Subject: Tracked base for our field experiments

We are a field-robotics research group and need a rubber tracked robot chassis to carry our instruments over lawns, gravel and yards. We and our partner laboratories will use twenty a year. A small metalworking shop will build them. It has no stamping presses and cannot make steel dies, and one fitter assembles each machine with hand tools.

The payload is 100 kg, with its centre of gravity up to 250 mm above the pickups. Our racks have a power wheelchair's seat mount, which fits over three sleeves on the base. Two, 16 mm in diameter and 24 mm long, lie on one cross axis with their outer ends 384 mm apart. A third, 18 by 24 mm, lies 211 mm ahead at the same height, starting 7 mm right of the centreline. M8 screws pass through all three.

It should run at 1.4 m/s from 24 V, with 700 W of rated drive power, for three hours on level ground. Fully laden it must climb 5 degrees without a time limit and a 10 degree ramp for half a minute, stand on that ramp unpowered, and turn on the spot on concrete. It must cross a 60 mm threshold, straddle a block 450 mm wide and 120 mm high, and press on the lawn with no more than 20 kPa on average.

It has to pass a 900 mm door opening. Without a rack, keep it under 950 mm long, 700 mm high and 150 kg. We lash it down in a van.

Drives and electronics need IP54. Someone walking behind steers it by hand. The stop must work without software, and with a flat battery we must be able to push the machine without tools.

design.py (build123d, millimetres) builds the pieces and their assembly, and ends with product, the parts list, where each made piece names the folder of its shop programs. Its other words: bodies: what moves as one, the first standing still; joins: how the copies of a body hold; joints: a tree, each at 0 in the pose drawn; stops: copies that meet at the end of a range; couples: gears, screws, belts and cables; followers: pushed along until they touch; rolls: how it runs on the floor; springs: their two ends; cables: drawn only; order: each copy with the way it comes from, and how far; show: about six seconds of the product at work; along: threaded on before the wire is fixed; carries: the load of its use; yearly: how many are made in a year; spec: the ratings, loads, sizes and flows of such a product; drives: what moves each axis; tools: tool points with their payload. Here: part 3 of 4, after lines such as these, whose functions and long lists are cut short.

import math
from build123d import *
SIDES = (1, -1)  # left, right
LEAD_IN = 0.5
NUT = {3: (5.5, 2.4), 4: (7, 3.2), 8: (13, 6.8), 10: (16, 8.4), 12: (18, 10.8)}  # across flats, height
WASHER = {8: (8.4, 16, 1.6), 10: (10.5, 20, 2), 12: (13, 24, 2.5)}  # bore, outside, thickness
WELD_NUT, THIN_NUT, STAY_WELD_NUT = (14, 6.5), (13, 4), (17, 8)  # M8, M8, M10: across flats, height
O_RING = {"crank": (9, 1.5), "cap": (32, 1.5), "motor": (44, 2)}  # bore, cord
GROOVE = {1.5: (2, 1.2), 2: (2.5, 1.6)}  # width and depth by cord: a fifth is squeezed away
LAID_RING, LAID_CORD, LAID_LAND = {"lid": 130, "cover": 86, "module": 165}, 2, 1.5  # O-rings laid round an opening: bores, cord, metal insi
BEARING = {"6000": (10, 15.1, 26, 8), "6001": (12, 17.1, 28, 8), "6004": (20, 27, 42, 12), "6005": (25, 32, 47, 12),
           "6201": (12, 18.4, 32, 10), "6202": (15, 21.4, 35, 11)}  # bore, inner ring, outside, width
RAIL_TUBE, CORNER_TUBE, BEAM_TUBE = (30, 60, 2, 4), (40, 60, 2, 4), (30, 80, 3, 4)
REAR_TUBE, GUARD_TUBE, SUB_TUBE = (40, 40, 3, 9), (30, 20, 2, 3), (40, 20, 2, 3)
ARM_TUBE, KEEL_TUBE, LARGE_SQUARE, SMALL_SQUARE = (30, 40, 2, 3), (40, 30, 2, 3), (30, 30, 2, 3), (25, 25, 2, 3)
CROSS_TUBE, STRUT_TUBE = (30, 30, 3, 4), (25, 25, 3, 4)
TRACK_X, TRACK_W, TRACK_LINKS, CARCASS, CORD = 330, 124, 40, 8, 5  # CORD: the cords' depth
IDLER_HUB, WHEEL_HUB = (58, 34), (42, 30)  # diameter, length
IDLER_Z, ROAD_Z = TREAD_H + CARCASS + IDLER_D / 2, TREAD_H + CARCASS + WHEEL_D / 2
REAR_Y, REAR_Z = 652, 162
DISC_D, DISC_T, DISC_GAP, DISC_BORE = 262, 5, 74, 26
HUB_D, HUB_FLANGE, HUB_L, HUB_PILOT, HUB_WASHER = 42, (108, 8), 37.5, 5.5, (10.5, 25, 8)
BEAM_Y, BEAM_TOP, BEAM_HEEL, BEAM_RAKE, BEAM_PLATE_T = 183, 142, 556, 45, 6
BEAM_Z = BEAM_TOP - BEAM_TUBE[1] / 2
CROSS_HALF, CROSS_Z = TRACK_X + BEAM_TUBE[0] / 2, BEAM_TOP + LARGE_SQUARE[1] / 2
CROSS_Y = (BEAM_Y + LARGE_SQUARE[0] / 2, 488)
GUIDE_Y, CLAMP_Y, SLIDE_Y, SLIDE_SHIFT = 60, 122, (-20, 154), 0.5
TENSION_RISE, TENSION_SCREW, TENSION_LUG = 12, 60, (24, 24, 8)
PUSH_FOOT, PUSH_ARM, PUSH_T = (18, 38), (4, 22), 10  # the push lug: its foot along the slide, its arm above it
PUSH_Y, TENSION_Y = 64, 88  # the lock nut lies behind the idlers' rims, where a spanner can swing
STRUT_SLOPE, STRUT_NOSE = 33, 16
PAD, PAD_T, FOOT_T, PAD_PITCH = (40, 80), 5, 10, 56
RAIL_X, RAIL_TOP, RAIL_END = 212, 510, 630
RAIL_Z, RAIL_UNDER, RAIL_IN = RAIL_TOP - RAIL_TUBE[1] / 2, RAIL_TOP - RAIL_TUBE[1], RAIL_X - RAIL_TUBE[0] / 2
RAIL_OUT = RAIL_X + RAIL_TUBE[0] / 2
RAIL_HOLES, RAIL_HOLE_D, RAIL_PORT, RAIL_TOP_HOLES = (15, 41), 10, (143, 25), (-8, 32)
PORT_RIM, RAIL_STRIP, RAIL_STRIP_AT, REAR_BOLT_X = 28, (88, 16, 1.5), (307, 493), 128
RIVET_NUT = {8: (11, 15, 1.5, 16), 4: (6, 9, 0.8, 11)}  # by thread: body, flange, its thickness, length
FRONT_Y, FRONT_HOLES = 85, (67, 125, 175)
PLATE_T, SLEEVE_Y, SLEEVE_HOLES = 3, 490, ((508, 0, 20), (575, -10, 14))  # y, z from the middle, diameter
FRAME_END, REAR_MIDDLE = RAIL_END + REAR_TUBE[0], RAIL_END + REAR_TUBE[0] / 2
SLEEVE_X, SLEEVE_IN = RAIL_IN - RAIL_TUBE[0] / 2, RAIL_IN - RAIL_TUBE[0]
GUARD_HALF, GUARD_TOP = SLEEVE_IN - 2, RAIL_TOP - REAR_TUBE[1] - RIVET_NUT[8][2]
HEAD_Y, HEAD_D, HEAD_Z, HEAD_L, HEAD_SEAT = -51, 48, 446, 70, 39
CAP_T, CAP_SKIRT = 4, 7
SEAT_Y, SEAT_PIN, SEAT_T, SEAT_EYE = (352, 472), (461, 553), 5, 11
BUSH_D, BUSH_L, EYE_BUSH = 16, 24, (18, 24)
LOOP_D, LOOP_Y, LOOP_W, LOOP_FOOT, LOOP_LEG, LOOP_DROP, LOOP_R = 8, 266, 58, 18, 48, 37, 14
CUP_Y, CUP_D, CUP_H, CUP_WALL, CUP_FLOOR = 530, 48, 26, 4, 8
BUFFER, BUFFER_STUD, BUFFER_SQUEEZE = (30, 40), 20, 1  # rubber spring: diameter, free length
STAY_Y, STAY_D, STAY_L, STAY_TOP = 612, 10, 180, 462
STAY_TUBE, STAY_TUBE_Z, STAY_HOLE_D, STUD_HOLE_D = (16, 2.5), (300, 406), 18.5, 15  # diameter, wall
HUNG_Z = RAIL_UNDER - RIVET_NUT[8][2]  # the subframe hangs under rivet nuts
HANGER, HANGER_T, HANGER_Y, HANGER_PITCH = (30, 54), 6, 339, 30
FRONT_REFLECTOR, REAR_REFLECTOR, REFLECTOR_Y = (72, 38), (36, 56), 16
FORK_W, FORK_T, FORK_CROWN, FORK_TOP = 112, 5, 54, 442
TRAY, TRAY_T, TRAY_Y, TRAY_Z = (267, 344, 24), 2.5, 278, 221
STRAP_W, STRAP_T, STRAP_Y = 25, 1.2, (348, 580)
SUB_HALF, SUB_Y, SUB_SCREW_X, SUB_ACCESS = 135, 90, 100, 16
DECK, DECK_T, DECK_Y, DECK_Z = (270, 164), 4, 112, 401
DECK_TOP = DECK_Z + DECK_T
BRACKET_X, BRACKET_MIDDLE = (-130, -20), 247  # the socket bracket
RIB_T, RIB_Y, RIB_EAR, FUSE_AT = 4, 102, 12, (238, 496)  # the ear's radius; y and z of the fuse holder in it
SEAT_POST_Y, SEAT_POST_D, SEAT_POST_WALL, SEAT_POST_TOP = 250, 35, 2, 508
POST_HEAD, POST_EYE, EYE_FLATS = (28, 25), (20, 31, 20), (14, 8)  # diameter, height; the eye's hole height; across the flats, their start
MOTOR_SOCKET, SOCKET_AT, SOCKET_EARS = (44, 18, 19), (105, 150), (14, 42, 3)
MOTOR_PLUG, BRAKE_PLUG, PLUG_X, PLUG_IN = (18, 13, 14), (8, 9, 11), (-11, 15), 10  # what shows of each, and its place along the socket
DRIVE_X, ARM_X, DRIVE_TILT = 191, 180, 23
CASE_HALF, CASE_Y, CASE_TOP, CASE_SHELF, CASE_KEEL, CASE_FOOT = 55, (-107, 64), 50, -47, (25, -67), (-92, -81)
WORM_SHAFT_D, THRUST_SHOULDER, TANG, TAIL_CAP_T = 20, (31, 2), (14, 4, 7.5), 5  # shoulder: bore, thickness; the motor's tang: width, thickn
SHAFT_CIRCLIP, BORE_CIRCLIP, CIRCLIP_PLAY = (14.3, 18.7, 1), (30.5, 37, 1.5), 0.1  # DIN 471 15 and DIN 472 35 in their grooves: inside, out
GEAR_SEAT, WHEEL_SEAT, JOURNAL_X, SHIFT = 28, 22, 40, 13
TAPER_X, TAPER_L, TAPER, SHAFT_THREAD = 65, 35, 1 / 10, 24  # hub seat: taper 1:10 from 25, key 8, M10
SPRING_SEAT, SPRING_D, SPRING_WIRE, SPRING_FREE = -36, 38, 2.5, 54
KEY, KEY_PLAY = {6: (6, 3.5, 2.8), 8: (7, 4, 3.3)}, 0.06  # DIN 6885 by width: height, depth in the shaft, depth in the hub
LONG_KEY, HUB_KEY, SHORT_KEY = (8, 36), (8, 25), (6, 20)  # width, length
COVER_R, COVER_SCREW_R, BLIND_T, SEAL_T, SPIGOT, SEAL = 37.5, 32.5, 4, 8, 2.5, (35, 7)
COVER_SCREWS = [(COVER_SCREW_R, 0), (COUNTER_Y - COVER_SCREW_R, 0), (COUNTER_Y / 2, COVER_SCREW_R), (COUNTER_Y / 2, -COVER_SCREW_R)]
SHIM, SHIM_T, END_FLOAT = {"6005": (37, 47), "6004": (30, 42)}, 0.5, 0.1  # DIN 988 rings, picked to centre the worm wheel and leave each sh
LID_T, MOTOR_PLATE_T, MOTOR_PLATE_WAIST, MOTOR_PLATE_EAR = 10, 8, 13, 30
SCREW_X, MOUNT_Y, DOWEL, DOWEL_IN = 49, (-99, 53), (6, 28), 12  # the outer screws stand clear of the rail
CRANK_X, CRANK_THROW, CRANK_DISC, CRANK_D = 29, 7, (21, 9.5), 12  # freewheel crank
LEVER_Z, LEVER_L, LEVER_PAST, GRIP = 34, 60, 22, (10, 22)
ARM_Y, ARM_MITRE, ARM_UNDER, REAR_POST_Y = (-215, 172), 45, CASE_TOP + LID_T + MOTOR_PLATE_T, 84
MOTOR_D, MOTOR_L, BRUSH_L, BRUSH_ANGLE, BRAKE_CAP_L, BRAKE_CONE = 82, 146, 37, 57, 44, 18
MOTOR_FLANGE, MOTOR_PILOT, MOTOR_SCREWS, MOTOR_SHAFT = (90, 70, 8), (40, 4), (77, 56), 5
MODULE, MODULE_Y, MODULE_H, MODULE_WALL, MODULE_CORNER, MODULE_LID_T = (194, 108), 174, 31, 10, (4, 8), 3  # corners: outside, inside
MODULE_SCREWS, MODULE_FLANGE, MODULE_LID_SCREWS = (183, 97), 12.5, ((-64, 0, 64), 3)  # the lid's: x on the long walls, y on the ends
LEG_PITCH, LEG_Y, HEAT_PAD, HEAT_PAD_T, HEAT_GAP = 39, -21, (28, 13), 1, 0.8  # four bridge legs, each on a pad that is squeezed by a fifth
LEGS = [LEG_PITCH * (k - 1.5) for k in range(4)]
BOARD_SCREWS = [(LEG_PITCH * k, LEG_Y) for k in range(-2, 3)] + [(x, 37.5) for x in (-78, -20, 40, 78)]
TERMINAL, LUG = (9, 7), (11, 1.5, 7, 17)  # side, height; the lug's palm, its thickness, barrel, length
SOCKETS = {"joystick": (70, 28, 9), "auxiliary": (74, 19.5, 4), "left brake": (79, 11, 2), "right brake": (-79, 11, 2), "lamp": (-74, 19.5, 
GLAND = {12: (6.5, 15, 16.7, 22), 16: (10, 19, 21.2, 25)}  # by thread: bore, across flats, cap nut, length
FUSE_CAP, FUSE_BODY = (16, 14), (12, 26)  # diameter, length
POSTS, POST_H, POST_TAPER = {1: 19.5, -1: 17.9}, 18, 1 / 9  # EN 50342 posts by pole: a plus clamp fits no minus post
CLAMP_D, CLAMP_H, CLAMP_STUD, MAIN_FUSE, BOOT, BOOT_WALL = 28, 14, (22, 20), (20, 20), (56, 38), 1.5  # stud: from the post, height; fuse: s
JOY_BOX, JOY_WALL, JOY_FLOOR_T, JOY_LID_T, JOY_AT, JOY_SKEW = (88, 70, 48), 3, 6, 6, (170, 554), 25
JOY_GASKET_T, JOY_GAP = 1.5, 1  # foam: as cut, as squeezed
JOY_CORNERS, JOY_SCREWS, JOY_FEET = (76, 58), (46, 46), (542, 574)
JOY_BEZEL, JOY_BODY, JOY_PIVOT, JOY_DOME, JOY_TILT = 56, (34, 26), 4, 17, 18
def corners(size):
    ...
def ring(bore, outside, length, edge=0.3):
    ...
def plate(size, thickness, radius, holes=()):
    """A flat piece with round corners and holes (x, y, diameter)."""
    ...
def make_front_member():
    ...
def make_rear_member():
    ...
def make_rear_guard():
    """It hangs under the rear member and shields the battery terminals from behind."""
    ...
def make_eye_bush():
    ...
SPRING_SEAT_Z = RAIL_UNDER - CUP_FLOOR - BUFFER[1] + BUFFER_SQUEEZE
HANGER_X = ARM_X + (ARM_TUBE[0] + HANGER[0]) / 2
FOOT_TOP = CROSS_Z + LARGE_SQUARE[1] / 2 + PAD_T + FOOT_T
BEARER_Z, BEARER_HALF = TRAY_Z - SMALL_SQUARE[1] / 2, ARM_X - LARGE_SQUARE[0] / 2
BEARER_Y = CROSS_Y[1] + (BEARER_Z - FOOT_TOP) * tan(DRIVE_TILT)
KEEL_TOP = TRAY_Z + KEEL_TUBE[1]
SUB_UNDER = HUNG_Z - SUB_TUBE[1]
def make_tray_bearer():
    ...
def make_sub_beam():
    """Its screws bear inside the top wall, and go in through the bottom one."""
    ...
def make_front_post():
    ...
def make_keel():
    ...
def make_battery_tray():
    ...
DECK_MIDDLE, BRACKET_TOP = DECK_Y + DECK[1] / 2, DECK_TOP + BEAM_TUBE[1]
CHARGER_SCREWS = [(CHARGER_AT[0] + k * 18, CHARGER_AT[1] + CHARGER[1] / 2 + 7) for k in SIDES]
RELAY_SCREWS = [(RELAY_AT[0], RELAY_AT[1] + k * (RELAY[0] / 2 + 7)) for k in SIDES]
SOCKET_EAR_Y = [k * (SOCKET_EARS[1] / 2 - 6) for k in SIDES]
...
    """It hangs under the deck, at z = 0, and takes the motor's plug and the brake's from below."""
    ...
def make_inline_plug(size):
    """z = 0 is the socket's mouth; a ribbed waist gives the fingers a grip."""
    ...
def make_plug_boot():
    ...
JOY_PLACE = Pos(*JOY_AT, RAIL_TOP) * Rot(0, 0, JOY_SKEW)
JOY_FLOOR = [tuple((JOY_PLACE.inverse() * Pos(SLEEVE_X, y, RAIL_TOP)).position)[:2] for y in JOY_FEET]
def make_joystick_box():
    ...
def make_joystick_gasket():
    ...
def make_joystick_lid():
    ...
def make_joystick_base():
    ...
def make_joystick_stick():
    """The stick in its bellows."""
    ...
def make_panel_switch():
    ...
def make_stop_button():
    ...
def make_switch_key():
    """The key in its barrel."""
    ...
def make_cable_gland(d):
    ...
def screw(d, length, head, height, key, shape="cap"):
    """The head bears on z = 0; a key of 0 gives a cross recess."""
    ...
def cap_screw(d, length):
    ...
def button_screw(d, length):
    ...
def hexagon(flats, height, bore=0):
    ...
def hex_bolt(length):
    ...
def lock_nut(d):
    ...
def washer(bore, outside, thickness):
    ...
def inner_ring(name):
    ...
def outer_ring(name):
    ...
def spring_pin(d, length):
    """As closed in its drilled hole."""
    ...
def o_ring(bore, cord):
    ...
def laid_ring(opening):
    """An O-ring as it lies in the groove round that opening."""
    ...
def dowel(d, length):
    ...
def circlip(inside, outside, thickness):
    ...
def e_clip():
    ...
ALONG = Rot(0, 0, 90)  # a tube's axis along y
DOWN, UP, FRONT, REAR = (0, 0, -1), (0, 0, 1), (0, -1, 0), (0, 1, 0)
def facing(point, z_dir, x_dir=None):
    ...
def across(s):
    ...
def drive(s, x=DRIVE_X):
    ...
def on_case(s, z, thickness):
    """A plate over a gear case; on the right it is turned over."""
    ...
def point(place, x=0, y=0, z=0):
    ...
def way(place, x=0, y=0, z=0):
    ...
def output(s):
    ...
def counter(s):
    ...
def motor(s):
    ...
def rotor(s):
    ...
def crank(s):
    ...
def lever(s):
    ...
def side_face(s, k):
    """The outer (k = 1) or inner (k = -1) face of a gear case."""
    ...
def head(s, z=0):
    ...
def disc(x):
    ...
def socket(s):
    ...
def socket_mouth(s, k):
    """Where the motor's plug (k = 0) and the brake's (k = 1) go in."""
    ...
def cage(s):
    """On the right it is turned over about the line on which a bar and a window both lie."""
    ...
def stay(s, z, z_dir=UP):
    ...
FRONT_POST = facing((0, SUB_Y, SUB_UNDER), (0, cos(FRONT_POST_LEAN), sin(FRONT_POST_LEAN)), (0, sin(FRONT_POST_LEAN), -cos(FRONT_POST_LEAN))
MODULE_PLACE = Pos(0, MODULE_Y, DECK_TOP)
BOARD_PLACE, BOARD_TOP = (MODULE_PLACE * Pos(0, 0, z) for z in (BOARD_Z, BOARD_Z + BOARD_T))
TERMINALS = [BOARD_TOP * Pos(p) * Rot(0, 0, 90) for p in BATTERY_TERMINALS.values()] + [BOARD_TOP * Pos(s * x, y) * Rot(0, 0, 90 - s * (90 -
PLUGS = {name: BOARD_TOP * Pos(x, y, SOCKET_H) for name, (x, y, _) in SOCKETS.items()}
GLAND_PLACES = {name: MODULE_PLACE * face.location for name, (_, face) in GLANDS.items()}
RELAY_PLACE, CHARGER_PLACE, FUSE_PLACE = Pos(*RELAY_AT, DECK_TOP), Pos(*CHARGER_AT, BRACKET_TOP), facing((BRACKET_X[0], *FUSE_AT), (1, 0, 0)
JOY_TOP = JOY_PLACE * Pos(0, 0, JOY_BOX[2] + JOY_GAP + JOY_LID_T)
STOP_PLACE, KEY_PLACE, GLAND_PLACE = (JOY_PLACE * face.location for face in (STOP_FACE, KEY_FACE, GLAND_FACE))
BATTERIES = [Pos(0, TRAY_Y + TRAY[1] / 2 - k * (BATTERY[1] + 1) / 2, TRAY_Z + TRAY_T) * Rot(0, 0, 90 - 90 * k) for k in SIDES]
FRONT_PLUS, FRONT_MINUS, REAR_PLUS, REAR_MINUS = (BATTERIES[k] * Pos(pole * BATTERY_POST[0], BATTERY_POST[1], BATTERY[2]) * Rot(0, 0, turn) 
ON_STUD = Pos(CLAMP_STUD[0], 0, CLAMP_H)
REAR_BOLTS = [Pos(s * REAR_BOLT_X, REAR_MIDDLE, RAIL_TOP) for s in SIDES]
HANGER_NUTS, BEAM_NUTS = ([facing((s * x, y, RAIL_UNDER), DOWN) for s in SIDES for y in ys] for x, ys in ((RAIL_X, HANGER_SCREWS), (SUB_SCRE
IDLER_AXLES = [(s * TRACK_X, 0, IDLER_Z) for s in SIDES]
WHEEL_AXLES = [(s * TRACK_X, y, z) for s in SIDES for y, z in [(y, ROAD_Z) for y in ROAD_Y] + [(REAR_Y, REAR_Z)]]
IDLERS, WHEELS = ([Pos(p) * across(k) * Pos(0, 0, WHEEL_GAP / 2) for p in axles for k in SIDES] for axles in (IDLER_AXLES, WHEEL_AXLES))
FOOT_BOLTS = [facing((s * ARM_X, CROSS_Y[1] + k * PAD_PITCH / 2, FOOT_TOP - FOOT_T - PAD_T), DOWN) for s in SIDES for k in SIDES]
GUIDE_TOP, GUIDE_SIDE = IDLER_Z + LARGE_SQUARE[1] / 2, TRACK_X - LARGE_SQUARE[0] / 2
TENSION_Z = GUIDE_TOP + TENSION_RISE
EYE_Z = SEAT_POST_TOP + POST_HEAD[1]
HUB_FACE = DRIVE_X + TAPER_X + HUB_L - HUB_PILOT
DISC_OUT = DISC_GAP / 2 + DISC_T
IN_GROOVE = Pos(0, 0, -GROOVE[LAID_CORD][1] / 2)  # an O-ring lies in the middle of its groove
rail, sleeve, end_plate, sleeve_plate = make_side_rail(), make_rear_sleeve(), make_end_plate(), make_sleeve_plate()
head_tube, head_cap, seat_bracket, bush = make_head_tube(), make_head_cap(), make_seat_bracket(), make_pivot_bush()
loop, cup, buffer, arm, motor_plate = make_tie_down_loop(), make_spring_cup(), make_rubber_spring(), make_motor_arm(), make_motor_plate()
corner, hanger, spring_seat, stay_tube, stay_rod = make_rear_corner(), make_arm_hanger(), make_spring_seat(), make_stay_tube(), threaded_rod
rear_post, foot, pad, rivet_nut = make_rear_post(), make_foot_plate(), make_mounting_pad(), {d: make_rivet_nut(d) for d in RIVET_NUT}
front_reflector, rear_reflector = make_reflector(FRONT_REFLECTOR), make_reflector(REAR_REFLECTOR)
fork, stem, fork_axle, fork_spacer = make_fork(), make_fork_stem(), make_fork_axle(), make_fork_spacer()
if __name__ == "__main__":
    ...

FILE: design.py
    beam, beam_plate, idler_bracket, cross_tube, strut = make_track_beam(), make_beam_plate(), make_idler_bracket(), make_cross_tube(), make_strut()
    guide, slide, tension_lug, push_lug = make_slide_guide(), make_idler_slide(), make_tension_lug(), make_push_lug()
    idler_axle, wheel_axle, bearing_spacer, idler, wheel = make_idler_axle(), make_wheel_axle(), make_bearing_spacer(), make_front_idler(), make_road_wheel()
    track, sprocket_disc, sprocket_cage, hub = make_track(), make_sprocket_disc(), make_sprocket_cage(), make_hub()
    case, lid, blind_cover, seal_cover = make_gear_case(), make_gear_lid(), make_blind_cover(), make_seal_cover()
    output_shaft, output_gear, countershaft, worm_wheel, worm = make_output_shaft(), make_output_gear(), make_countershaft(), make_worm_wheel(), make_worm()
    gear_spacer, wheel_spacer, spring, freewheel_crank, grip = make_gear_spacer(), make_wheel_spacer(), make_freewheel_spring(), make_freewheel_crank(), make_lever_grip()
    long_key, hub_key, short_key = (seated_key(*seat) for seat in (GEAR_KEY_SEAT, HUB_KEY_SEAT, WHEEL_KEY_SEAT))
    worm_shaft, shaft_seal, sealing_cap, clip, case_dowel = make_worm_shaft(), make_shaft_seal(), make_sealing_cap(), e_clip(), dowel(*DOWEL)
    shaft_circlip, bore_circlip, shim = circlip(*SHAFT_CIRCLIP), circlip(*BORE_CIRCLIP), {name: washer(bore, d - 0.1, SHIM_T) for name, (bore, d) in SHIM.items()}
    stator, brush_ring, brush_cap, armature = make_motor_stator(), make_brush_ring(), make_brush_cap(), make_armature()
    brake_disc, brake_magnet, brake_cap = make_brake_disc(), make_brake_magnet(), make_brake_cap()
    battery, strap, motor_socket, plug_boot = make_battery(), make_battery_strap(), make_motor_socket(), make_plug_boot()
    motor_plug, brake_plug = make_inline_plug(MOTOR_PLUG), make_inline_plug(BRAKE_PLUG)
    battery_clamp, terminal_boot, stud_boot = {pole: make_battery_clamp(pole) for pole in POSTS}, make_terminal_boot(), make_stud_boot()
    heat_pad, terminal, lug, gland, panel_switch = make_heat_pad(), make_power_terminal(), make_cable_lug(), {d: make_cable_gland(d) for d in GLAND}, make_panel_switch()
    inner, outer = ({name: make(name) for name in BEARING} for make in (inner_ring, outer_ring))
    whole = {name: ring(size[0], size[2], size[3], LEAD_IN) for name, size in BEARING.items()}
    cap = {size: cap_screw(*size) for size in ((3, 6), (4, 16), (5, 16), (6, 25), (6, 35), (8, 40), (8, 50))}
    button = {size: button_screw(*size) for size in ((3, 8), (4, 8), (4, 16), (5, 6), (6, 16), (8, 16), (8, 20))}
    sunk_screw, tapping_screw = screw(4, 10, 8.96, 2.48, 2.5, "sunk"), screw(2.9, 13, 5.5, 2.4, 0)
    bolt = {length: hex_bolt(length) for length in (16, 55, TENSION_SCREW)}
    nut, locking = hexagon(*NUT[8], 8), {d: lock_nut(d) for d in (8, 10, 12)}
    hub_washer, ring_nut, plug = make_hub_washer(), washer(16, 21, 3), {poles: make_lead_plug(poles) for _, _, poles in SOCKETS.values()}
    worm_pin, crank_pin, lever_rod = spring_pin(4, WORM_SHAFT_D), spring_pin(*CRANK_PIN), spring_pin(6, LEVER_L)
    lid_ring, cover_ring = laid_ring(ROOM), laid_ring(SIDE_OPENING)
    rings, washers = {name: o_ring(*size) for name, size in O_RING.items()}, {d: washer(*size) for d, size in WASHER.items()}
    wheel_seats = {name: (0, hub_l - BEARING[name][3]) for name, hub_l in (("6201", IDLER_HUB[1]), ("6001", WHEEL_HUB[1]))}
    output_ends, counter_ends = ([shaft(s) * Rot(90 - 90 * k, 0, 0) * Pos(0, 0, JOURNAL_X) for s in SIDES for k in SIDES] for shaft in (output, counter))
    worm_ends = [motor(s) * Pos(0, 0, z) for s in SIDES for z in (WORM_START, TAIL)]

    assembly = Compound(children=[
        # Frame
        *[Pos(s * RAIL_X, 0, RAIL_Z) * ALONG * rail for s in SIDES],  # Side rail
        Pos(0, FRONT_Y, RAIL_Z) * make_front_member(),  # Front member-1
        Pos(0, REAR_MIDDLE, RAIL_TOP - REAR_TUBE[1] / 2) * make_rear_member(),  # Rear member-1
        Pos(0, REAR_MIDDLE, GUARD_TOP - GUARD_TUBE[1] / 2) * make_rear_guard(),  # Rear guard-1
        *[Pos(0, REAR_MIDDLE, RAIL_Z) * Rot(0, 0, 90 - 90 * s) * corner for s in SIDES],  # Rear corner
        *[Pos(s * SLEEVE_X, 0, RAIL_Z) * ALONG * sleeve for s in SIDES],  # Rear sleeve
        *[facing((s * (RAIL_OUT - PLATE_T), REAR_MIDDLE, RAIL_Z), (s, 0, 0), REAR) * end_plate for s in SIDES],  # End plate
        *[facing((s * SLEEVE_X, y, RAIL_Z), REAR, (1, 0, 0)) * sleeve_plate for s in SIDES for y in (SLEEVE_Y, FRAME_END - PLATE_T)],  # Sleeve plate
        *[head(s, STEM_RISE) * head_tube for s in SIDES],  # Head tube
        *[Plane.YZ.offset(s * (RAIL_IN - SEAT_T / 2) - SEAT_T / 2).location * seat_bracket for s in SIDES],  # Seat bracket
        *[Pos(s * (RAIL_X - 8), LOOP_Y, RAIL_UNDER - LOOP_D / 2) * Rot(0, 0, 90 - 90 * s) * loop for s in SIDES],  # Tie-down loop
        *[facing((s * ARM_X, CUP_Y, RAIL_UNDER), DOWN) * cup for s in SIDES],  # Spring cup
        *[Pos(s * ARM_X, CUP_Y, RAIL_UNDER - CUP_FLOOR) * buffer for s in SIDES],  # Rubber spring
        *[stay(s, RAIL_UNDER, DOWN) * hexagon(*STAY_WELD_NUT, STAY_D) for s in SIDES],  # Stay weld nut
        *[stay(s, STAY_TOP) * stay_rod for s in SIDES],  # Stay
        *[stay(s, z, z_dir) * washers[STAY_D] for s in SIDES for z, z_dir in zip(STAY_TUBE_Z, (DOWN, UP))],  # Stay washer
        *[stay(s, STAY_TUBE_Z[1] + WASHER[STAY_D][2]) * hexagon(*NUT[STAY_D], STAY_D) for s in SIDES],  # Stay nut
        *[stay(s, STAY_TUBE_Z[0] - WASHER[STAY_D][2], DOWN) * locking[STAY_D] for s in SIDES],  # Stay lock nut
        *[p * rivet_nut[8] for p in HANGER_NUTS + BEAM_NUTS],  # Subframe nut
        *[p * Pos(0, 0, RIVET_NUT[8][2] + HANGER_T) * button[8, 20] for p in HANGER_NUTS],  # Hanger screw
        *[p * Pos(0, 0, RIVET_NUT[8][2] + SUB_TUBE[2]) * button[8, 16] for p in BEAM_NUTS],  # Beam screw
        *[Pos(s * HANGER_X, HANGER_Y, HUNG_Z - HANGER_T) * Rot(0, 0, 90 - 90 * s) * hanger for s in SIDES],  # Arm hanger
        *[Pos(s * ARM_X, CUP_Y, SPRING_SEAT_Z) * spring_seat for s in SIDES],  # Spring seat
        *[stay(s, STAY_TUBE_Z[0]) * stay_tube for s in SIDES],  # Stay tube
        *[drive(s, ARM_X) * Pos(0, 0, ARM_UNDER + ARM_TUBE[1] / 2) * ALONG * arm for s in SIDES],  # Motor arm
        *[on_case(s, CASE_TOP + LID_T, MOTOR_PLATE_T) * motor_plate for s in SIDES],  # Motor plate
        *[drive(s, ARM_X) * facing((0, REAR_POST_Y, 0), FRONT, UP) * rear_post for s in SIDES],  # Rear post
        *[Pos(s * ARM_X, CROSS_Y[1], FOOT_TOP - FOOT_T) * foot for s in SIDES],  # Foot plate
        Pos(0, BEARER_Y, BEARER_Z) * make_tray_bearer(),  # Tray bearer-1
        Pos(0, SUB_Y, SUB_UNDER + SUB_TUBE[1] / 2) * make_sub_beam(),  # Sub beam-1
        FRONT_POST * make_front_post(),  # Front post-1
        Pos(0, 0, TRAY_Z + KEEL_TUBE[1] / 2) * ALONG * make_keel(),  # Keel-1
        Pos(0, TRAY_Y + TRAY[1] / 2, TRAY_Z) * make_battery_tray(),  # Battery tray-1
        Pos(0, SEAT_POST_Y, KEEL_TOP) * make_seat_post(),  # Seat post-1
        Pos(0, DECK_MIDDLE, DECK_Z) * make_deck(),  # Deck-1
        Pos(0, BRACKET_MIDDLE, DECK_TOP + BEAM_TUBE[1] / 2) * make_socket_bracket(),  # Socket bracket-1
        Plane.YZ.offset(BRACKET_X[0] - RIB_T).location * make_deck_rib(),  # Deck rib-1
        Pos(0, SEAT_POST_Y, SEAT_POST_TOP) * make_post_head(),  # Post head-1
        Pos(0, SEAT_POST_Y, EYE_Z) * make_post_eye(),  # Post eye-1
        *[facing((s * (RAIL_IN - SEAT_T), *SEAT_PIN), (-s, 0, 0)) * bush for s in SIDES],  # Pivot bush
        facing((-EYE_FLATS[0] / 2, SEAT_POST_Y, EYE_Z + POST_EYE[2]), (-1, 0, 0)) * make_eye_bush(),  # Eye bush-1
        *[facing((s * RAIL_IN, *SEAT_PIN), (s, 0, 0)) * cap[8, 40] for s in SIDES],  # Pivot screw
        facing((-EYE_FLATS[0] / 2 - EYE_BUSH[1], SEAT_POST_Y, EYE_Z + POST_EYE[2]), (-1, 0, 0)) * cap[8, 50],  # Eye screw-1
        *[facing((s * (RAIL_IN - SEAT_T - BUSH_L), *SEAT_PIN), (-s, 0, 0)) * locking[8] for s in SIDES],  # Pivot nut

        facing((EYE_FLATS[0] / 2, SEAT_POST_Y, EYE_Z + POST_EYE[2]), (1, 0, 0)) * locking[8],  # Pivot nut-3
        *[Pos(s * RAIL_X, y, RAIL_TOP) * rivet_nut[8] for s in SIDES for y in RAIL_TOP_HOLES],  # Rivet nut
        *[Pos(s * SLEEVE_X, y, RAIL_TOP) * rivet_nut[4] for s in SIDES for y in JOY_FEET],  # Box nut
        *[Pos(-RAIL_X, y, RAIL_TOP + RIVET_NUT[8][2]) * button[8, 16] for y in RAIL_TOP_HOLES],  # Rail screw
        *[p * Pos(0, 0, GUARD_TOP - RAIL_TOP) * rivet_nut[8] for p in REAR_BOLTS],  # Rear nut
        *[p * washers[8] for p in REAR_BOLTS],  # Rear washer
        *[p * Pos(0, 0, WASHER[8][2]) * bolt[55] for p in REAR_BOLTS],  # Rear bolt
        facing((-RAIL_IN, *RAIL_STRIP_AT), (1, 0, 0), REAR) * plate(RAIL_STRIP[:2], RAIL_STRIP[2], 1),  # Rail strip-1
        *[facing((s * RAIL_OUT, REFLECTOR_Y, RAIL_Z - 3), (s, 0, 0), REAR) * front_reflector for s in SIDES],  # Front reflector
        *[facing((s * RAIL_OUT, REAR_MIDDLE, RAIL_Z), (s, 0, 0), REAR) * rear_reflector for s in SIDES],  # Rear reflector
        # Forks
        *[head(s) * fork for s in SIDES],  # Fork
        *[head(s) * stem for s in SIDES],  # Fork stem
        *[head(s, STEM_RISE + z) * whole["6202"] for s in SIDES for z in (0, HEAD_SEAT)],  # Stem bearing
        *[head(s, STEM_WASHER) * washers[12] for s in SIDES],  # Stem washer
        *[head(s, STEM_WASHER + WASHER[12][2]) * locking[12] for s in SIDES],  # Stem nut
        *[head(s, STEM_RISE + HEAD_L) * head_cap for s in SIDES],  # Head cap
        *[head(s, STEM_RISE + HEAD_L - CAP_SKIRT / 2) * rings["cap"] for s in SIDES],  # Cap O-ring
        *[facing((s * RAIL_X - FORK_IN / 2, BOLT_Y, BOLT_Z), (1, 0, 0)) * fork_axle for s in SIDES],  # Fork axle
        *[facing((s * RAIL_X + k * STRUT_TUBE[0] / 2, BOLT_Y, BOLT_Z), (k, 0, 0)) * fork_spacer for s in SIDES for k in SIDES],  # Fork spacer
        *[facing((s * RAIL_X + k * FORK_W / 2, BOLT_Y, BOLT_Z), (k, 0, 0)) * button[8, 16] for s in SIDES for k in SIDES],  # Fork screw
        # Undercarriage
        *[Pos(0, y, CROSS_Z) * cross_tube for y in CROSS_Y],  # Cross tube
        *[Pos(s * TRACK_X, 0, BEAM_Z) * ALONG * beam for s in SIDES],  # Track beam
        *[facing((s * TRACK_X, BEAM_Y, BEAM_Z), FRONT, (1, 0, 0)) * beam_plate for s in SIDES],  # Beam plate
        *[Pos(s * TRACK_X, 0, REAR_Z) * ALONG * idler_bracket for s in SIDES],  # Idler bracket
        *[Pos(s * RAIL_X, BOLT_Y, BOLT_Z) * Rot(-STRUT_SLOPE, 0, 0) * ALONG * strut for s in SIDES],  # Strut
        *[Pos(s * ARM_X, CROSS_Y[1], FOOT_TOP - FOOT_T - PAD_T) * pad for s in SIDES],  # Mounting pad
        *[p * washers[8] for p in FOOT_BOLTS],  # Foot washer
        *[p * Pos(0, 0, WASHER[8][2]) * bolt[16] for p in FOOT_BOLTS],  # Foot bolt
        *[facing((s * TRACK_X, 0, IDLER_Z), (-s, 0, 0), REAR) * guide for s in SIDES],  # Slide guide
        *[facing((s * TRACK_X, TENSION_Y, GUIDE_TOP + TENSION_LUG[1] / 2), REAR, (1, 0, 0)) * tension_lug for s in SIDES],  # Tension lug
        *[facing((s * GUIDE_SIDE, CLAMP_Y, IDLER_Z), (-s, 0, 0)) * hexagon(*WELD_NUT, 8) for s in SIDES],  # Weld nut
        *[facing((s * (GUIDE_SIDE - WELD_NUT[1]), CLAMP_Y, IDLER_Z), (-s, 0, 0)) * hexagon(*THIN_NUT, 8) for s in SIDES],  # Clamp nut
        *[Pos(s * (TRACK_X + SLIDE_SHIFT), 0, IDLER_Z) * ALONG * slide for s in SIDES],  # Idler slide
        *[facing((s * TRACK_X - PUSH_T / 2, 0, IDLER_Z + SMALL_SQUARE[1] / 2), (1, 0, 0), REAR) * push_lug for s in SIDES],  # Push lug
        *[facing((s * TRACK_X, PUSH_Y + TENSION_SCREW, TENSION_Z), REAR) * bolt[TENSION_SCREW] for s in SIDES],  # Tension screw
        *[facing((s * TRACK_X, TENSION_Y + TENSION_LUG[2], TENSION_Z), REAR) * nut for s in SIDES],  # Tension nut
        *[facing((s * (TRACK_X + SLIDE_SHIFT - SMALL_SQUARE[0] / 2 - 16), CLAMP_Y, IDLER_Z), (-s, 0, 0)) * bolt[16] for s in SIDES],  # Clamp screw
        *[Pos(p) * across(1) * idler_axle for p in IDLER_AXLES],  # Idler axle
        *[Pos(p) * across(1) * wheel_axle for p in WHEEL_AXLES],  # Wheel axle
        *[p * Rot(0, 0, 12) * idler for p in IDLERS],  # Front idler
        *[p * Rot(0, 0, 22) * wheel for p in WHEELS],  # Road wheel
        *[p * Pos(0, 0, z) * outer["6201"] for p in IDLERS for z in wheel_seats["6201"]],  # Idler bearing outer
        *[p * Pos(0, 0, z) * inner["6201"] for p in IDLERS for z in wheel_seats["6201"]],  # Idler bearing inner
        *[p * Pos(0, 0, z) * outer["6001"] for p in WHEELS for z in wheel_seats["6001"]],  # Wheel bearing outer
        *[p * Pos(0, 0, z) * inner["6001"] for p in WHEELS for z in wheel_seats["6001"]],  # Wheel bearing inner
        *[p * Pos(0, 0, BEARING[name][3]) * bearing_spacer for name, places in (("6201", IDLERS), ("6001", WHEELS)) for p in places],  # Bearing spacer
        *[p * Pos(0, 0, hub_l) * locking[12] for (_, hub_l), places in ((IDLER_HUB, IDLERS), (WHEEL_HUB, WHEELS)) for p in places],  # Axle nut
        *[Pos(s * TRACK_X, 0, 0) * track for s in SIDES],  # Track
        # Sprockets
        *[output(s) * Pos(0, 0, TAPER_X) * hub for s in SIDES],  # Hub
        *[disc(s * (TRACK_X + (DISC_GAP + DISC_T) / 2) - DISC_T / 2) * sprocket_disc for s in SIDES],  # Sprocket disc
        *[cage(s) * sprocket_cage for s in SIDES],  # Sprocket cage
        *[disc(s * (TRACK_X + DISC_OUT)) * facing(p, (0, 0, s)) * button[6, 16] for s in SIDES for p in BAR_PLACES + HUB_PLACES],  # Disc screw
        *[disc(s * (HUB_FACE - HUB_FLANGE[1])) * facing(p, (0, 0, -s)) * cap[6, 25] for s in SIDES for p in HUB_PLACES],  # Hub screw
        *[output(s) * Pos(0, 0, TAPER_X + HUB_L) * hub_washer for s in SIDES],  # Hub washer
        *[output(s) * Pos(0, 0, TAPER_X + HUB_L + HUB_WASHER[2]) * locking[10] for s in SIDES],  # Hub nut
        # Gearboxes
        *[drive(s) * case for s in SIDES],  # Gear case
        *[drive(s) * Pos(x, y, CASE_TOP - DOWEL_IN) * case_dowel for s in SIDES for x, y in DOWELS],  # Case dowel
        *[drive(s) * Pos(0, 0, CASE_TOP) * IN_GROOVE * lid_ring for s in SIDES],  # Lid O-ring
        *[side_face(s, k) * IN_GROOVE * cover_ring for s in SIDES for k in SIDES],  # Cover O-ring
        *[motor(s) * Pos(0, 0, GROOVE[O_RING["motor"][1]][1] / 2) * rings["motor"] for s in SIDES],  # Motor O-ring
        *[crank(s) * Pos(0, 0, LID_T / 2) * rings["crank"] for s in SIDES],  # Crank O-ring
        *[on_case(s, CASE_TOP, LID_T) * lid for s in SIDES],  # Gear lid
        *[drive(s) * Pos(x, y, CASE_TOP + LID_T) * cap[6, 25] for s in SIDES for x, y in LID_SCREWS],  # Lid screw
        *[drive(s) * Pos(x, y, ARM_UNDER) * cap[6, 35] for s in SIDES for x, y in MOUNTING_SCREWS],  # Mounting screw
        *[side_face(s, 1) * seal_cover for s in SIDES],  # Seal cover
        *[side_face(s, -1) * blind_cover for s in SIDES],  # Blind cover
        *[side_face(s, 1) * Pos(z, y, SEAL_T) * cap[4, 16] for s in SIDES for y, z in COVER_SCREWS],  # Seal cover screw
        *[side_face(s, -1) * Pos(z, y, BLIND_T) * sunk_screw for s in SIDES for y, z in COVER_SCREWS],  # Blind cover screw
        *[side_face(s, 1) * shaft_seal for s in SIDES],  # Shaft seal
        *[p * outer["6005"] for p in output_ends],  # Output bearing outer
        *[p * inner["6005"] for p in output_ends],  # Output bearing inner
        *[p * Pos(0, 0, JOURNAL_W) * shim["6005"] for p in output_ends],  # Output shim
        *[p * outer["6004"] for p in counter_ends],  # Gear bearing outer
        *[p * inner["6004"] for p in counter_ends],  # Gear bearing inner
        *[p * Pos(0, 0, JOURNAL_W) * shim["6004"] for p in counter_ends],  # Countershaft shim
        *[output(s) * output_shaft for s in SIDES],  # Output shaft
        *[output(s) * output_gear for s in SIDES],  # Output gear
        *[output(s) * long_key for s in SIDES],  # Long key
        *[output(s) * hub_key for s in SIDES],  # Hub key
        *[output(s) * Pos(0, 0, GEAR_END) * gear_spacer for s in SIDES],  # Gear spacer
        *[output(s) * Pos(0, 0, SPRING_SEAT) * spring for s in SIDES],  # Freewheel spring
        *[counter(s) * countershaft for s in SIDES],  # Countershaft
        *[counter(s) * worm_wheel for s in SIDES],  # Worm wheel
        *[counter(s) * short_key for s in SIDES],  # Short key
        *[counter(s) * Pos(0, 0, -JOURNAL_X) * wheel_spacer for s in SIDES],  # Wheel spacer
        *[rotor(s) * worm_shaft for s in SIDES],  # Worm shaft
        *[rotor(s) * worm for s in SIDES],  # Worm
        *[rotor(s) * facing((-WORM_SHAFT_D / 2, 0, WORM_PIN), (1, 0, 0)) * worm_pin for s in SIDES],  # Worm pin
        *[p * outer["6202"] for p in worm_ends],  # Worm bearing outer
        *[p * inner["6202"] for p in worm_ends],  # Worm bearing inner
        *[rotor(s) * Pos(0, 0, TAIL_END) * shaft_circlip for s in SIDES],  # Shaft circlip
        *[motor(s) * Pos(0, 0, TAIL_END) * bore_circlip for s in SIDES],  # Bore circlip
        *[motor(s) * Pos(0, 0, CASE_L - TAIL_CAP_T) * sealing_cap for s in SIDES],  # Sealing cap
        *[crank(s) * freewheel_crank for s in SIDES],  # Freewheel crank
        *[crank(s) * Pos(CRANK_THROW, 0, CRANK_PIN_IN - CRANK_DISC[1] - CRANK_PIN[1]) * crank_pin for s in SIDES],  # Crank pin
        *[crank(s) * Pos(0, 0, LID_T) * clip for s in SIDES],  # Crank clip
        *[lever(s) * lever_rod for s in SIDES],  # Freewheel lever
        *[lever(s) * Pos(0, 0, LEVER_L + 2 - GRIP[1]) * grip for s in SIDES],  # Lever grip
        # Motors
        *[motor(s) * stator for s in SIDES],  # Motor stator
        *[motor(s) * Rot(0, 0, -BRUSH_ANGLE * s) * brush_ring for s in SIDES],  # Brush ring
        *[rotor(s) * armature for s in SIDES],  # Armature
        *[motor(s) * Pos(0, 0, FRONT_BEARING_Z) * whole["6202"] for s in SIDES],  # Drive end bearing
        *[motor(s) * Pos(0, 0, REAR_BEARING_Z) * whole["6000"] for s in SIDES],  # Brush end bearing
        *[rotor(s) * brake_disc for s in SIDES],  # Brake disc
        *[motor(s) * brake_magnet for s in SIDES],  # Brake magnet
        *[motor(s) * brake_cap for s in SIDES],  # Brake cap
        *[motor(s) * face.location * button[3, 8] for s in SIDES for face in CAP_SCREWS],  # Brake cap screw
        *[motor(s) * Rot(0, 0, -BRUSH_ANGLE * s) * face.location * brush_cap for s in SIDES for face in BRUSH_HOLDERS],  # Brush cap
        *[motor(s) * facing((x, y, -MOTOR_FLANGE[2]), DOWN) * cap[5, 16] for s in SIDES for x, y in corners(MOTOR_SCREWS)],  # Motor screw
        # Electrics
        *[p * battery for p in BATTERIES],  # Battery
        *[p * battery_clamp[1] for p in (FRONT_PLUS, REAR_PLUS)],  # Battery clamp
        *[p * battery_clamp[-1] for p in (FRONT_MINUS, REAR_MINUS)],  # Minus clamp
        *[p * ON_STUD * nut for p in (FRONT_MINUS, REAR_PLUS, REAR_MINUS)],  # Terminal nut
        FRONT_PLUS * ON_STUD * make_main_fuse(),  # Main fuse-1
        *[p * terminal_boot for p in (FRONT_PLUS, REAR_MINUS)],  # Terminal boot
        *[Pos(0, y, TRAY_Z) * strap for y in STRAP_Y],  # Battery strap
        MODULE_PLACE * make_module_base(),  # Module base-1
        *[MODULE_PLACE * Pos(x, y, MODULE_FLANGE) * cap[4, 16] for x, y in corners(MODULE_SCREWS)],  # Module screw
        *[BOARD_PLACE * Pos(x, LEG_Y, -HEAT_GAP) * heat_pad for x in LEGS],  # Heat pad
        BOARD_PLACE * make_power_board(),  # Power board-1
        *[BOARD_TOP * Pos(p) * cap[3, 6] for p in BOARD_SCREWS],  # Board screw
        *[Pos(p.position) * terminal for p in TERMINALS],  # Power terminal
        *[p * Pos(0, 0, TERMINAL[1]) * lug for p in TERMINALS],  # Cable lug
        *[p * Pos(0, 0, TERMINAL[1] + LUG[1]) * button[5, 6] for p in TERMINALS],  # Terminal screw
        PLUGS["joystick"] * plug[9],  # Joystick plug-1
        PLUGS["auxiliary"] * plug[4],  # Auxiliary plug-1
        *[PLUGS[name] * plug[2] for name in ("left brake", "right brake", "lamp")],  # Small plug
        *[GLAND_PLACES[name] * gland[12] for name, (d, _) in GLANDS.items() if d == 12],  # Module gland
        *[GLAND_PLACES[name] * gland[16] for name, (d, _) in GLANDS.items() if d == 16],  # Motor gland
        MODULE_PLACE * Pos(0, 0, MODULE_H) * IN_GROOVE * laid_ring(MODULE_ROOM),  # Module O-ring-1
        MODULE_PLACE * Pos(0, 0, MODULE_H) * make_module_cover(),  # Module cover-1
        *[MODULE_PLACE * Pos(x, y, MODULE_H + MODULE_LID_T) * button[3, 8] for x, y in LID_HOLES],  # Module cover screw
        CHARGER_PLACE * make_charging_socket(),  # Charging socket-1
        FUSE_PLACE * make_control_fuse(),  # Control fuse-1
        FUSE_PLACE * Pos(0, 0, -RIB_T - 4) * hexagon(15, 4, FUSE_BODY[0]),  # Fuse nut-1
        RELAY_PLACE * make_main_relay(),  # Main relay-1
        *[RELAY_PLACE * stud.location * stud_boot for stud in RELAY_STUDS],  # Stud boot
        *[Pos(x, y, z + 3) * button[4, 8] for z, places in ((BRACKET_TOP, CHARGER_SCREWS), (DECK_TOP, RELAY_SCREWS)) for x, y in places],  # Deck screw
        *[socket(s) * motor_socket for s in SIDES],  # Motor socket
        *[socket_mouth(s, 0) * motor_plug for s in SIDES],  # Motor plug
        *[socket_mouth(s, 0) * Pos(0, 0, -MOTOR_PLUG[2]) * plug_boot for s in SIDES],  # Plug boot
        *[socket_mouth(s, 1) * brake_plug for s in SIDES],  # Brake plug
        *[socket(s) * facing((0, y, -SOCKET_EARS[2]), DOWN) * button[4, 8] for s in SIDES for y in SOCKET_EAR_Y],  # Socket screw
        JOY_PLACE * make_joystick_box(),  # Joystick box-1
        *[JOY_PLACE * Pos(x, y, JOY_FLOOR_T) * button[4, 16] for x, y in JOY_FLOOR],  # Box screw
        GLAND_PLACE * gland[12],  # Cable gland-1
        GLAND_PLACE * Pos(0, 0, -JOY_WALL - 4) * hexagon(15, 4, 12),  # Gland nut-1
        STOP_PLACE * panel_switch,  # Stop switch-1
        STOP_PLACE * make_stop_button(),  # Stop button-1
        KEY_PLACE * panel_switch,  # Key switch-1
        KEY_PLACE * make_switch_key(),  # Switch key-1
        *[p * Pos(0, 0, -JOY_WALL - 3) * ring_nut for p in (STOP_PLACE, KEY_PLACE)],  # Stop ring nut
        JOY_PLACE * Pos(0, 0, JOY_BOX[2] - (JOY_GASKET_T - JOY_GAP) / 2) * make_joystick_gasket(),  # Joystick gasket-1
        JOY_TOP * Pos(0, 0, -JOY_LID_T) * make_joystick_lid(),  # Joystick lid-1
        JOY_TOP * make_joystick_base(),  # Joystick base-1
        JOY_TOP * make_joystick_stick(),  # Joystick stick-1
        *[JOY_TOP * Pos(x, y, z) * tapping_screw for size, z in ((JOY_SCREWS, 4), (JOY_CORNERS, 0)) for x, y in corners(size)],  # Joystick screw
    ])

# ---------------------------------------------------------------- Product

SILVER, DARK, CHARCOAL, BLACK, BARE, ZINC, ALLOY = "#a9aaa6 paint", "#5c5b53 paint", "#2e2f31 paint", "#1f2022 paint", "#54524a paint", "zinc steel", "aluminium"
S235, S355, FREE_CUTTING, CASE_STEEL, AL6061 = "mild steel S235", "structural steel S355", "free-cutting steel 11SMnPb30", "case-hardening steel 16MnCr5", "aluminium 6061-T6"
MOTOR = "wheelchair motor 24 V 350 W 3200 rpm, two-pole brushed, sealed shaft with a driving tang, with 24 V 0.5 A 3 N m spring-applied brake"
CONNECTOR = "keyed IP54 motor connector set: flanged socket, latching plugs of 2 x 60 A and 2 x 5 A, boot"


def made(material, finish, *names):
    return {name: {"folder": name.lower().replace(" ", "_").replace("-", "_"), "material": material, "finish": finish} for name in names}


def bought(what, finish=None, material=None, grams=None, **more):
    return {key: value for key, value in dict(bought=what, finish=finish, material=material, grams=grams, **more).items() if value}


def thread(d, pitch, start, end, male=False):
    return [{"male": male, "d": d, "pitch": pitch, "from": [0, 0, start], "to": [0, 0, end]}]


def copies(name, count, group=0):
    """The copies of one group, where each group has count of them."""
    return [f"{name}-{group * count + k + 1}" for k in range(count)]


def put(names, direction=None, travel=None, **more):
    step = {"put": [names] if isinstance(names, str) else list(names), **more}
    return step | {"from": list(direction), "travel": travel} if direction else step


def group(name, *steps):
    return {"group": name, "steps": list(steps)}


def cable(d, finish, start, end, *points):
    """A lead on the frame that leaves along start and arrives along end."""
    legs = [Vector(b) - Vector(a) for a, b in zip(points, points[1:])]
    ways = [start, *[a / a.length ** 2 + b / b.length ** 2 for a, b in zip(legs, legs[1:])], end]
    return {"d": d, "finish": finish, "through": [["frame", [round(v, 2) for v in p], [round(v, 3) for v in Vector(w).normalized()]] for p, w in zip(points, ways)]}


pieces = {
    **made(S355, SILVER, "Side rail", "Front member", "Head tube", "Tie-down loop"),
    **made(S235, DARK, "Rear member", "Rear corner", "Rear sleeve", "End plate", "Sleeve plate", "Seat bracket", "Spring cup"),
    **made(S355, CHARCOAL, "Motor arm", "Arm hanger", "Spring seat", "Stay tube", "Motor plate", "Rear post", "Foot plate", "Tray bearer", "Sub beam", "Front post", "Keel", "Seat post"),
    **made(S235, CHARCOAL, "Battery tray", "Deck", "Socket bracket", "Deck rib"),
    **made(S355, BLACK, "Fork", "Rear guard"),
    **made(S355, BARE, "Cross tube", "Track beam", "Idler bracket", "Strut", "Slide guide", "Idler slide", "Beam plate", "Mounting pad", "Tension lug", "Push lug"),
    **made(S355, "steel", "Fork stem", "Idler axle", "Wheel axle", "Post head"),
    **made(FREE_CUTTING, ZINC, "Eye bush", "Fork axle", "Bearing spacer", "Freewheel crank"),
    **made(FREE_CUTTING, "blackened steel", "Pivot bush", "Post eye", "Fork spacer", "Gear spacer", "Wheel spacer"),
    **made("steel C45", "blackened steel", "Hub", "Hub washer"),
    **made("alloy steel 42CrMo4", "steel", "Output shaft", "Worm shaft"),
    **made(CASE_STEEL, "steel", "Countershaft", "Output gear"),
    **made("spring steel", "steel", "Freewheel spring"),
    **made(AL6061, "#2b2b2a paint", "Gear case", "Gear lid", "Seal cover", "Blind cover", "Module base", "Module cover"),
    **made(S235, "#85837c paint", "Sprocket disc"),
    **made("aluminium A356", "#5a5955 paint", "Sprocket cage"),
    **made("acetal (POM)", "black plastic", "Head cap"),
    **made("foam", "black rubber", "Joystick gasket"),
    **made("PETG", "black plastic", "Joystick box", "Joystick lid"),
    **made("FR4", "green plastic", "Power board"),
    "Track": bought("rubber track 124 wide, made to order: corded, 40 treads at 50, 35 inner drive lugs at 57", "#232220 rubber", "rubber NR", 3900),
    "Front idler": bought("nylon trolley wheel 175 x 36 for 6201 bearings", "#e4dc96 plastic", "PA6", 560),
    "Road wheel": bought("nylon trolley wheel 125 x 36 for 6001 bearings", "#ece5a8 plastic", "PA6", 300),
    "Idler bearing outer": bought("BEARING 6201", "blackened steel"), "Idler bearing inner": bought("BEARING 6201"),
    "Wheel bearing outer": bought("BEARING 6001"), "Wheel bearing inner": bought("BEARING 6001"),
    "Gear bearing outer": bought("BEARING 6004"), "Gear bearing inner": bought("BEARING 6004"),
    "Output bearing outer": bought("BEARING 6005"), "Output bearing inner": bought("BEARING 6005"),
    "Worm bearing outer": bought("BEARING 6202"), "Worm bearing inner": bought("BEARING 6202"),
    "Worm": bought("stock worm, module 2, 2 starts, pitch diameter 25, case-hardened and ground, bore 15 with cross hole", "steel", CASE_STEEL),
    "Worm wheel": bought("stock worm wheel, module 2, 30 teeth, throated, CuSn12Ni, for 42.5 centres, bore 22 with keyway", "bronze", "phosphor bronze"),
    "Shaft circlip": bought("circlip DIN 471 15 x 1", "blackened steel", "spring steel", flexible=True),
    "Bore circlip": bought("circlip DIN 472 35 x 1.5", "blackened steel", "spring steel", flexible=True),
    **{name: bought("shim ring DIN 988 {} x {} x {}".format(*SHIM[bearing], SHIM_T), "steel", "steel") for name, bearing in (("Output shim", "6005"), ("Countershaft shim", "6004"))},
    "Case dowel": bought("ISO2338 {}x{}".format(*DOWEL)),
    "Stem bearing": bought("BEARING 6202"),
    "Motor stator": bought(MOTOR, "#55534c paint", "steel", 1900), "Brush ring": bought(MOTOR, ALLOY, ALLOY, 320), "Armature": bought(MOTOR, "copper", "steel", 2100),
    "Drive end bearing": bought(MOTOR, "steel", "steel", 45), "Brush end bearing": bought(MOTOR, "steel", "steel", 19),
    "Brake disc": bought(MOTOR, "#6b5a45 plastic", "bakelite", 30), "Brake magnet": bought(MOTOR, ZINC, "steel", 620), "Brake cap": bought(MOTOR, "#2b2a28 plastic", "ABS", 40),
    "Brush cap": bought(MOTOR, "black plastic", "bakelite", 1), "Brake cap screw": bought(MOTOR, ZINC, "steel", 0.6),
    "Shaft seal": bought("radial shaft seal 25 x 35 x 7 NBR", "black rubber", "rubber NBR", 5),
    "Sealing cap": bought("bore sealing cap 35 x 5 NBR", "black rubber", "rubber NBR", 4),
    **{name: bought(f"parallel key DIN 6885 A {width} x {KEY[width][0]} x {length}", "steel", "steel") for name, (width, length) in (("Long key", LONG_KEY), ("Hub key", HUB_KEY), ("Short key", SHORT_KEY))},
    **{name: bought(f"heavy coiled spring pin ISO 8748, {d} x {length}", "blackened steel", "spring steel")
       for name, (d, length) in (("Worm pin", (4, WORM_SHAFT_D)), ("Crank pin", CRANK_PIN), ("Freewheel lever", (6, LEVER_L)))},
    **{f"{name.capitalize()} O-ring": bought(f"ORING {bore}x{cord}", "black rubber", "rubber NBR") for name, (bore, cord) in O_RING.items()},
    **{f"{name.capitalize()} O-ring": bought(f"O-ring of {LAID_CORD} mm cord and {bore} bore, laid in its groove", "black rubber", "rubber NBR") for name, bore in LAID_RING.items()},
    "Crank clip": bought("DIN6799 9"),
    "Lever grip": bought("vinyl grip cap 6 x 20", "red plastic", "PVC", 2),
    "Front reflector": bought("self-adhesive amber reflector 72 x 38", "#f0761a plastic", "acrylic", 16),
    "Rear reflector": bought("self-adhesive amber reflector 56 x 36", "#e8601a plastic", "acrylic", 12),
    "Battery": bought("gel battery 12 V 75 Ah, 258 x 166 x 206", "#58585a plastic", "ABS", 23000),
    **{name: bought(f"brass battery clamp for the {pole} post, with M8 stud and cable lugs", "brass", "brass", 90, threads=[t | {"from": point(ON_STUD), "to": point(ON_STUD, z=CLAMP_STUD[1])} for t in thread(8, 1.25, 0, 0, True)])
       for name, pole in (("Battery clamp", "plus"), ("Minus clamp", "minus"))},
    "Terminal nut": bought("ISO4032 M8", "brass"),
    "Terminal boot": bought("clip-on insulating battery terminal cover", "#77787a plastic", "PVC", 12),
    "Stud boot": bought("push-on insulating boot for an M6 stud and its lug", "black rubber", "rubber EPDM", 3),
    "Battery strap": bought("webbing strap 25 mm with cam buckle", "black fabric", "fabric", 60),
    "Heat pad": bought("self-adhesive insulating thermal gap pad 1 mm, 5 W/mK", "#8fb4d8 rubber", "silicone", 1),
    "Charging socket": bought("three-pole charging socket 24 V 12 A, IP54 even when unplugged, with its own fuse and a drive inhibit pole", "black plastic", "PA6", 110),
    "Main fuse": bought("battery terminal fuse MRBF 80 A 58 V with its insulating nut", "black plastic", "PA6", 25, threads=thread(8, 1.25, 0, MAIN_FUSE[1])),
    "Control fuse": bought("sealed panel fuse holder M12 x 1, nickel-plated brass with an insulating liner, with 3 A fuse", "chrome", "brass", 20, threads=thread(12, 1, 0, -12, True)),
    "Fuse nut": bought("panel nut M12 x 1", "black plastic", "PA6", 1, threads=thread(12, 1, 0, 4)),
    "Main relay": bought("sealed main relay 120 A, coil 24 V 3 W", "black plastic", "PA6", 90),
    "Motor socket": bought(CONNECTOR, "black plastic", "PC", 25), "Plug boot": bought(CONNECTOR, "black rubber", "PVC", 3),
    "Motor plug": bought(CONNECTOR, "#e8551c plastic", "PC", 10), "Brake plug": bought(CONNECTOR, "#d0481c plastic", "PC", 2),
    "Power terminal": bought("press-fit screw terminal M5, 16 pins, 180 A", "tin", "brass", 5, threads=thread(5, 0.8, TERMINAL[1], 0.5)),
    "Cable lug": bought("crimp cable lug M5 for 6 to 10 mm2", "tin", "copper"),

    "Joystick plug": bought("JST XHP-9 plug", "white plastic", "PA6", 1), "Auxiliary plug": bought("JST XHP-4 plug", "white plastic", "PA6", 1), "Small plug": bought("JST XHP-2 plug", "white plastic", "PA6", 1),
    "Rubber spring": bought("cylindrical rubber buffer {} x {}, 57 Shore A, with one M8 stud".format(*BUFFER), "#86847c rubber", "rubber NR", 55, threads=thread(8, 1.25, 0, BUFFER_STUD, True)),
    "Stay": bought(f"ROD M{STAY_D}x{STAY_L}", ZINC), "Stay nut": bought("ISO4032 M10", ZINC), "Stay lock nut": bought("ISO7040 M10", ZINC), "Stay washer": bought("ISO7089 M10", ZINC),
    "Stay weld nut": bought("weld nut DIN 929 M10, unplated", "steel", S235, 10, threads=thread(STAY_D, 1.5, 0, STAY_WELD_NUT[1])),
    "Hanger screw": bought("ISO7380 M8x20", "blackened steel"), "Beam screw": bought("ISO7380 M8x16", "blackened steel"),
    "Joystick base": bought("two-axis Hall joystick 5 V, two opposed outputs an axis, spring centred, sealed above the panel", "#2c2c2c plastic", "PA6", 70),
    "Joystick stick": bought("two-axis Hall joystick 5 V, two opposed outputs an axis, spring centred, sealed above the panel", "black rubber", "PA6", 20),
    "Stop switch": bought("latching IP54 stop button 16 mm, normally closed, 24 V 3 A", "yellow plastic", "PA6", 12, threads=thread(16, 1, 0, -12, True)),
    "Stop button": bought("latching IP54 stop button 16 mm, normally closed, 24 V 3 A", "red plastic", "PA6", 4),
    "Key switch": bought("sealed key switch 16 mm, off and on, 24 V 3 A", "chrome", "zinc", 25, threads=thread(16, 1, 0, -12, True)),
    "Switch key": bought("sealed key switch 16 mm, off and on, 24 V 3 A", "chrome", "brass", 6),
    "Stop ring nut": bought("knurled ring nut M16 x 1", "black plastic", "PA6", 1, threads=thread(16, 1, 0, 3)),
    "Cable gland": bought("GLAND M12", "black plastic"), "Module gland": bought("GLAND M12", "black plastic"), "Motor gland": bought("GLAND M16", "black plastic"),
    "Gland nut": bought("gland lock nut M12 x 1.5", "black plastic", "PA6", 1, threads=thread(12, 1.5, 0, 4)),
    **{name: bought("rivet nut M8", finish, "steel", 6, threads=thread(8, 1.25, 0, -RIVET_NUT[8][3])) for name, finish in (("Rivet nut", "blackened steel"), ("Rear nut", ZINC), ("Subframe nut", ZINC))},
    "Rail strip": bought("self-adhesive hook-and-loop tape 16 wide", "black fabric", "fabric"),
    "Box nut": bought("rivet nut M4", "blackened steel", "steel", 1.5, threads=thread(4, 0.7, 0, -RIVET_NUT[4][3])),
    "Weld nut": bought("weld nut DIN 929 M8, unplated", "steel", S235, 5, threads=thread(8, 1.25, 0, WELD_NUT[1])),
    "Rail screw": bought("ISO7380 M8x16", "blackened steel"), "Fork screw": bought("ISO7380 M8x16", ZINC), "Disc screw": bought("ISO7380 M6x16", ZINC),
    "Deck screw": bought("ISO7380 M4x8"), "Box screw": bought("ISO7380 M4x16"), "Terminal screw": bought("ISO7380 M5x6"), "Module cover screw": bought("ISO7380 M3x8"),
    "Pivot screw": bought("ISO4762 M8x40"), "Eye screw": bought("ISO4762 M8x50", ZINC), "Hub screw": bought("ISO4762 M6x25"), "Mounting screw": bought("ISO4762 M6x35"),
    "Lid screw": bought("ISO4762 M6x25"), "Motor screw": bought("ISO4762 M5x16"), "Seal cover screw": bought("ISO4762 M4x16"), "Socket screw": bought("ISO7380 M4x8"),
    "Module screw": bought("ISO4762 M4x16"), "Board screw": bought("ISO4762 M3x6"), "Blind cover screw": bought("ISO10642 M4x10"), "Joystick screw": bought("TAPPING 2.9x13", "blackened steel"),
    "Foot bolt": bought("ISO4017 M8x16"), "Rear bolt": bought("ISO4017 M8x55", ZINC), "Rear washer": bought("ISO7089 M8", ZINC),
    "Clamp screw": bought("ISO4017 M8x16", "blackened steel"), "Tension screw": bought(f"ISO4017 M8x{TENSION_SCREW}", "blackened steel"), "Tension nut": bought("ISO4032 M8", "blackened steel"),
    "Pivot nut": bought("ISO7040 M8", ZINC), "Hub nut": bought("ISO7040 M10"), "Stem nut": bought("ISO7040 M12"), "Axle nut": bought("ISO7040 M12", ZINC),
    "Clamp nut": bought("ISO4035 M8"), "Foot washer": bought("ISO7089 M8"), "Stem washer": bought("ISO7089 M12"),
}
pieces["Post head"]["threads"] = thread(12, 1.75, -10, POST_HEAD[1])
pieces["Spring cup"]["threads"] = thread(8, 1.25, 0, CUP_FLOOR)
pieces["Tension lug"]["threads"] = thread(8, 1.25, 0, TENSION_LUG[2])
pieces["Post eye"]["threads"] = thread(12, 1.75, -20, -3, True)

# The forks would swivel in their head tubes, but the struts hold them, so they belong to the frame.
bodies = {"frame": ["Side rail-1"], "joystick": ["Joystick stick-1"], "stop button": ["Stop button-1"], "key": ["Switch key-1"]}
joints = [
    {"name": "joystick", "type": "ball", "on": "frame", "moves": "joystick", "at": point(JOY_TOP, z=JOY_PIVOT), "axis": list(UP), "range": [-JOY_TILT, JOY_TILT], "holds_by": "hand"},
    {"name": "stop button", "type": "slide", "on": "frame", "moves": "stop button", "at": point(STOP_PLACE), "axis": way(STOP_PLACE, z=-1), "range": [0, 3], "holds_by": ["Stop switch-1", "Stop button-1"]},
    {"name": "key", "type": "hinge", "on": "frame", "moves": "key", "at": point(KEY_PLACE), "axis": way(KEY_PLACE, z=-1), "range": [0, 90], "holds_by": ["Key switch-1", "Switch key-1"]},
]
joins = [
    ["Front post-1", "Sub beam-1", "weld"], ["Keel-1", "Front post-1", "weld"], ["Socket bracket-1", "Deck-1", "weld"], ["Deck rib-1", "Socket bracket-1", "weld"], ["Deck rib-1", "Sub beam-1", "weld"],
    ["Battery tray-1", "Keel-1", "weld"], ["Battery tray-1", "Tray bearer-1", "weld"], ["Seat post-1", "Keel-1", "weld"], ["Deck-1", "Front post-1", "weld"],
    ["Deck-1", "Seat post-1", "weld"], ["Post head-1", "Seat post-1", "weld"],
    *[[name, "Module base-1", "glue"] for name in copies("Heat pad", len(LEGS))], *[[name, "Power board-1", "press"] for name in copies("Power terminal", len(TERMINALS))],
    *[[name, "Front member-1", "crimp"] for name in copies("Subframe nut", 2, 2)], *[[name, "Rear guard-1", "crimp"] for name in copies("Rear nut", 2)], ["Rail strip-1", "Side rail-2", "glue"],
    *[[f"{name}-{k}", f"Battery-{k}", "clamp"] for name in ("Battery clamp", "Minus clamp") for k in (1, 2)],
    ["Terminal boot-1", "Battery clamp-1", "clamp"], ["Terminal boot-2", "Minus clamp-2", "clamp"], *[[name, "Main relay-1", "press"] for name in copies("Stud boot", 2)],
    # The straps are drawn tight by their buckles
    *[[f"Battery strap-{k}", other, "tie"] for k in (1, 2) for other in (f"Battery-{k}", "Battery tray-1")],
]
couples, followers, stops, springs, drives, track_wheels = [], [], [], [], [], []
frame_steps, fork_steps, subframe_steps, hanging_steps, drive_steps, carriage_steps, carriage_fittings, closing_steps = [], [], [], [], [], [], [], []
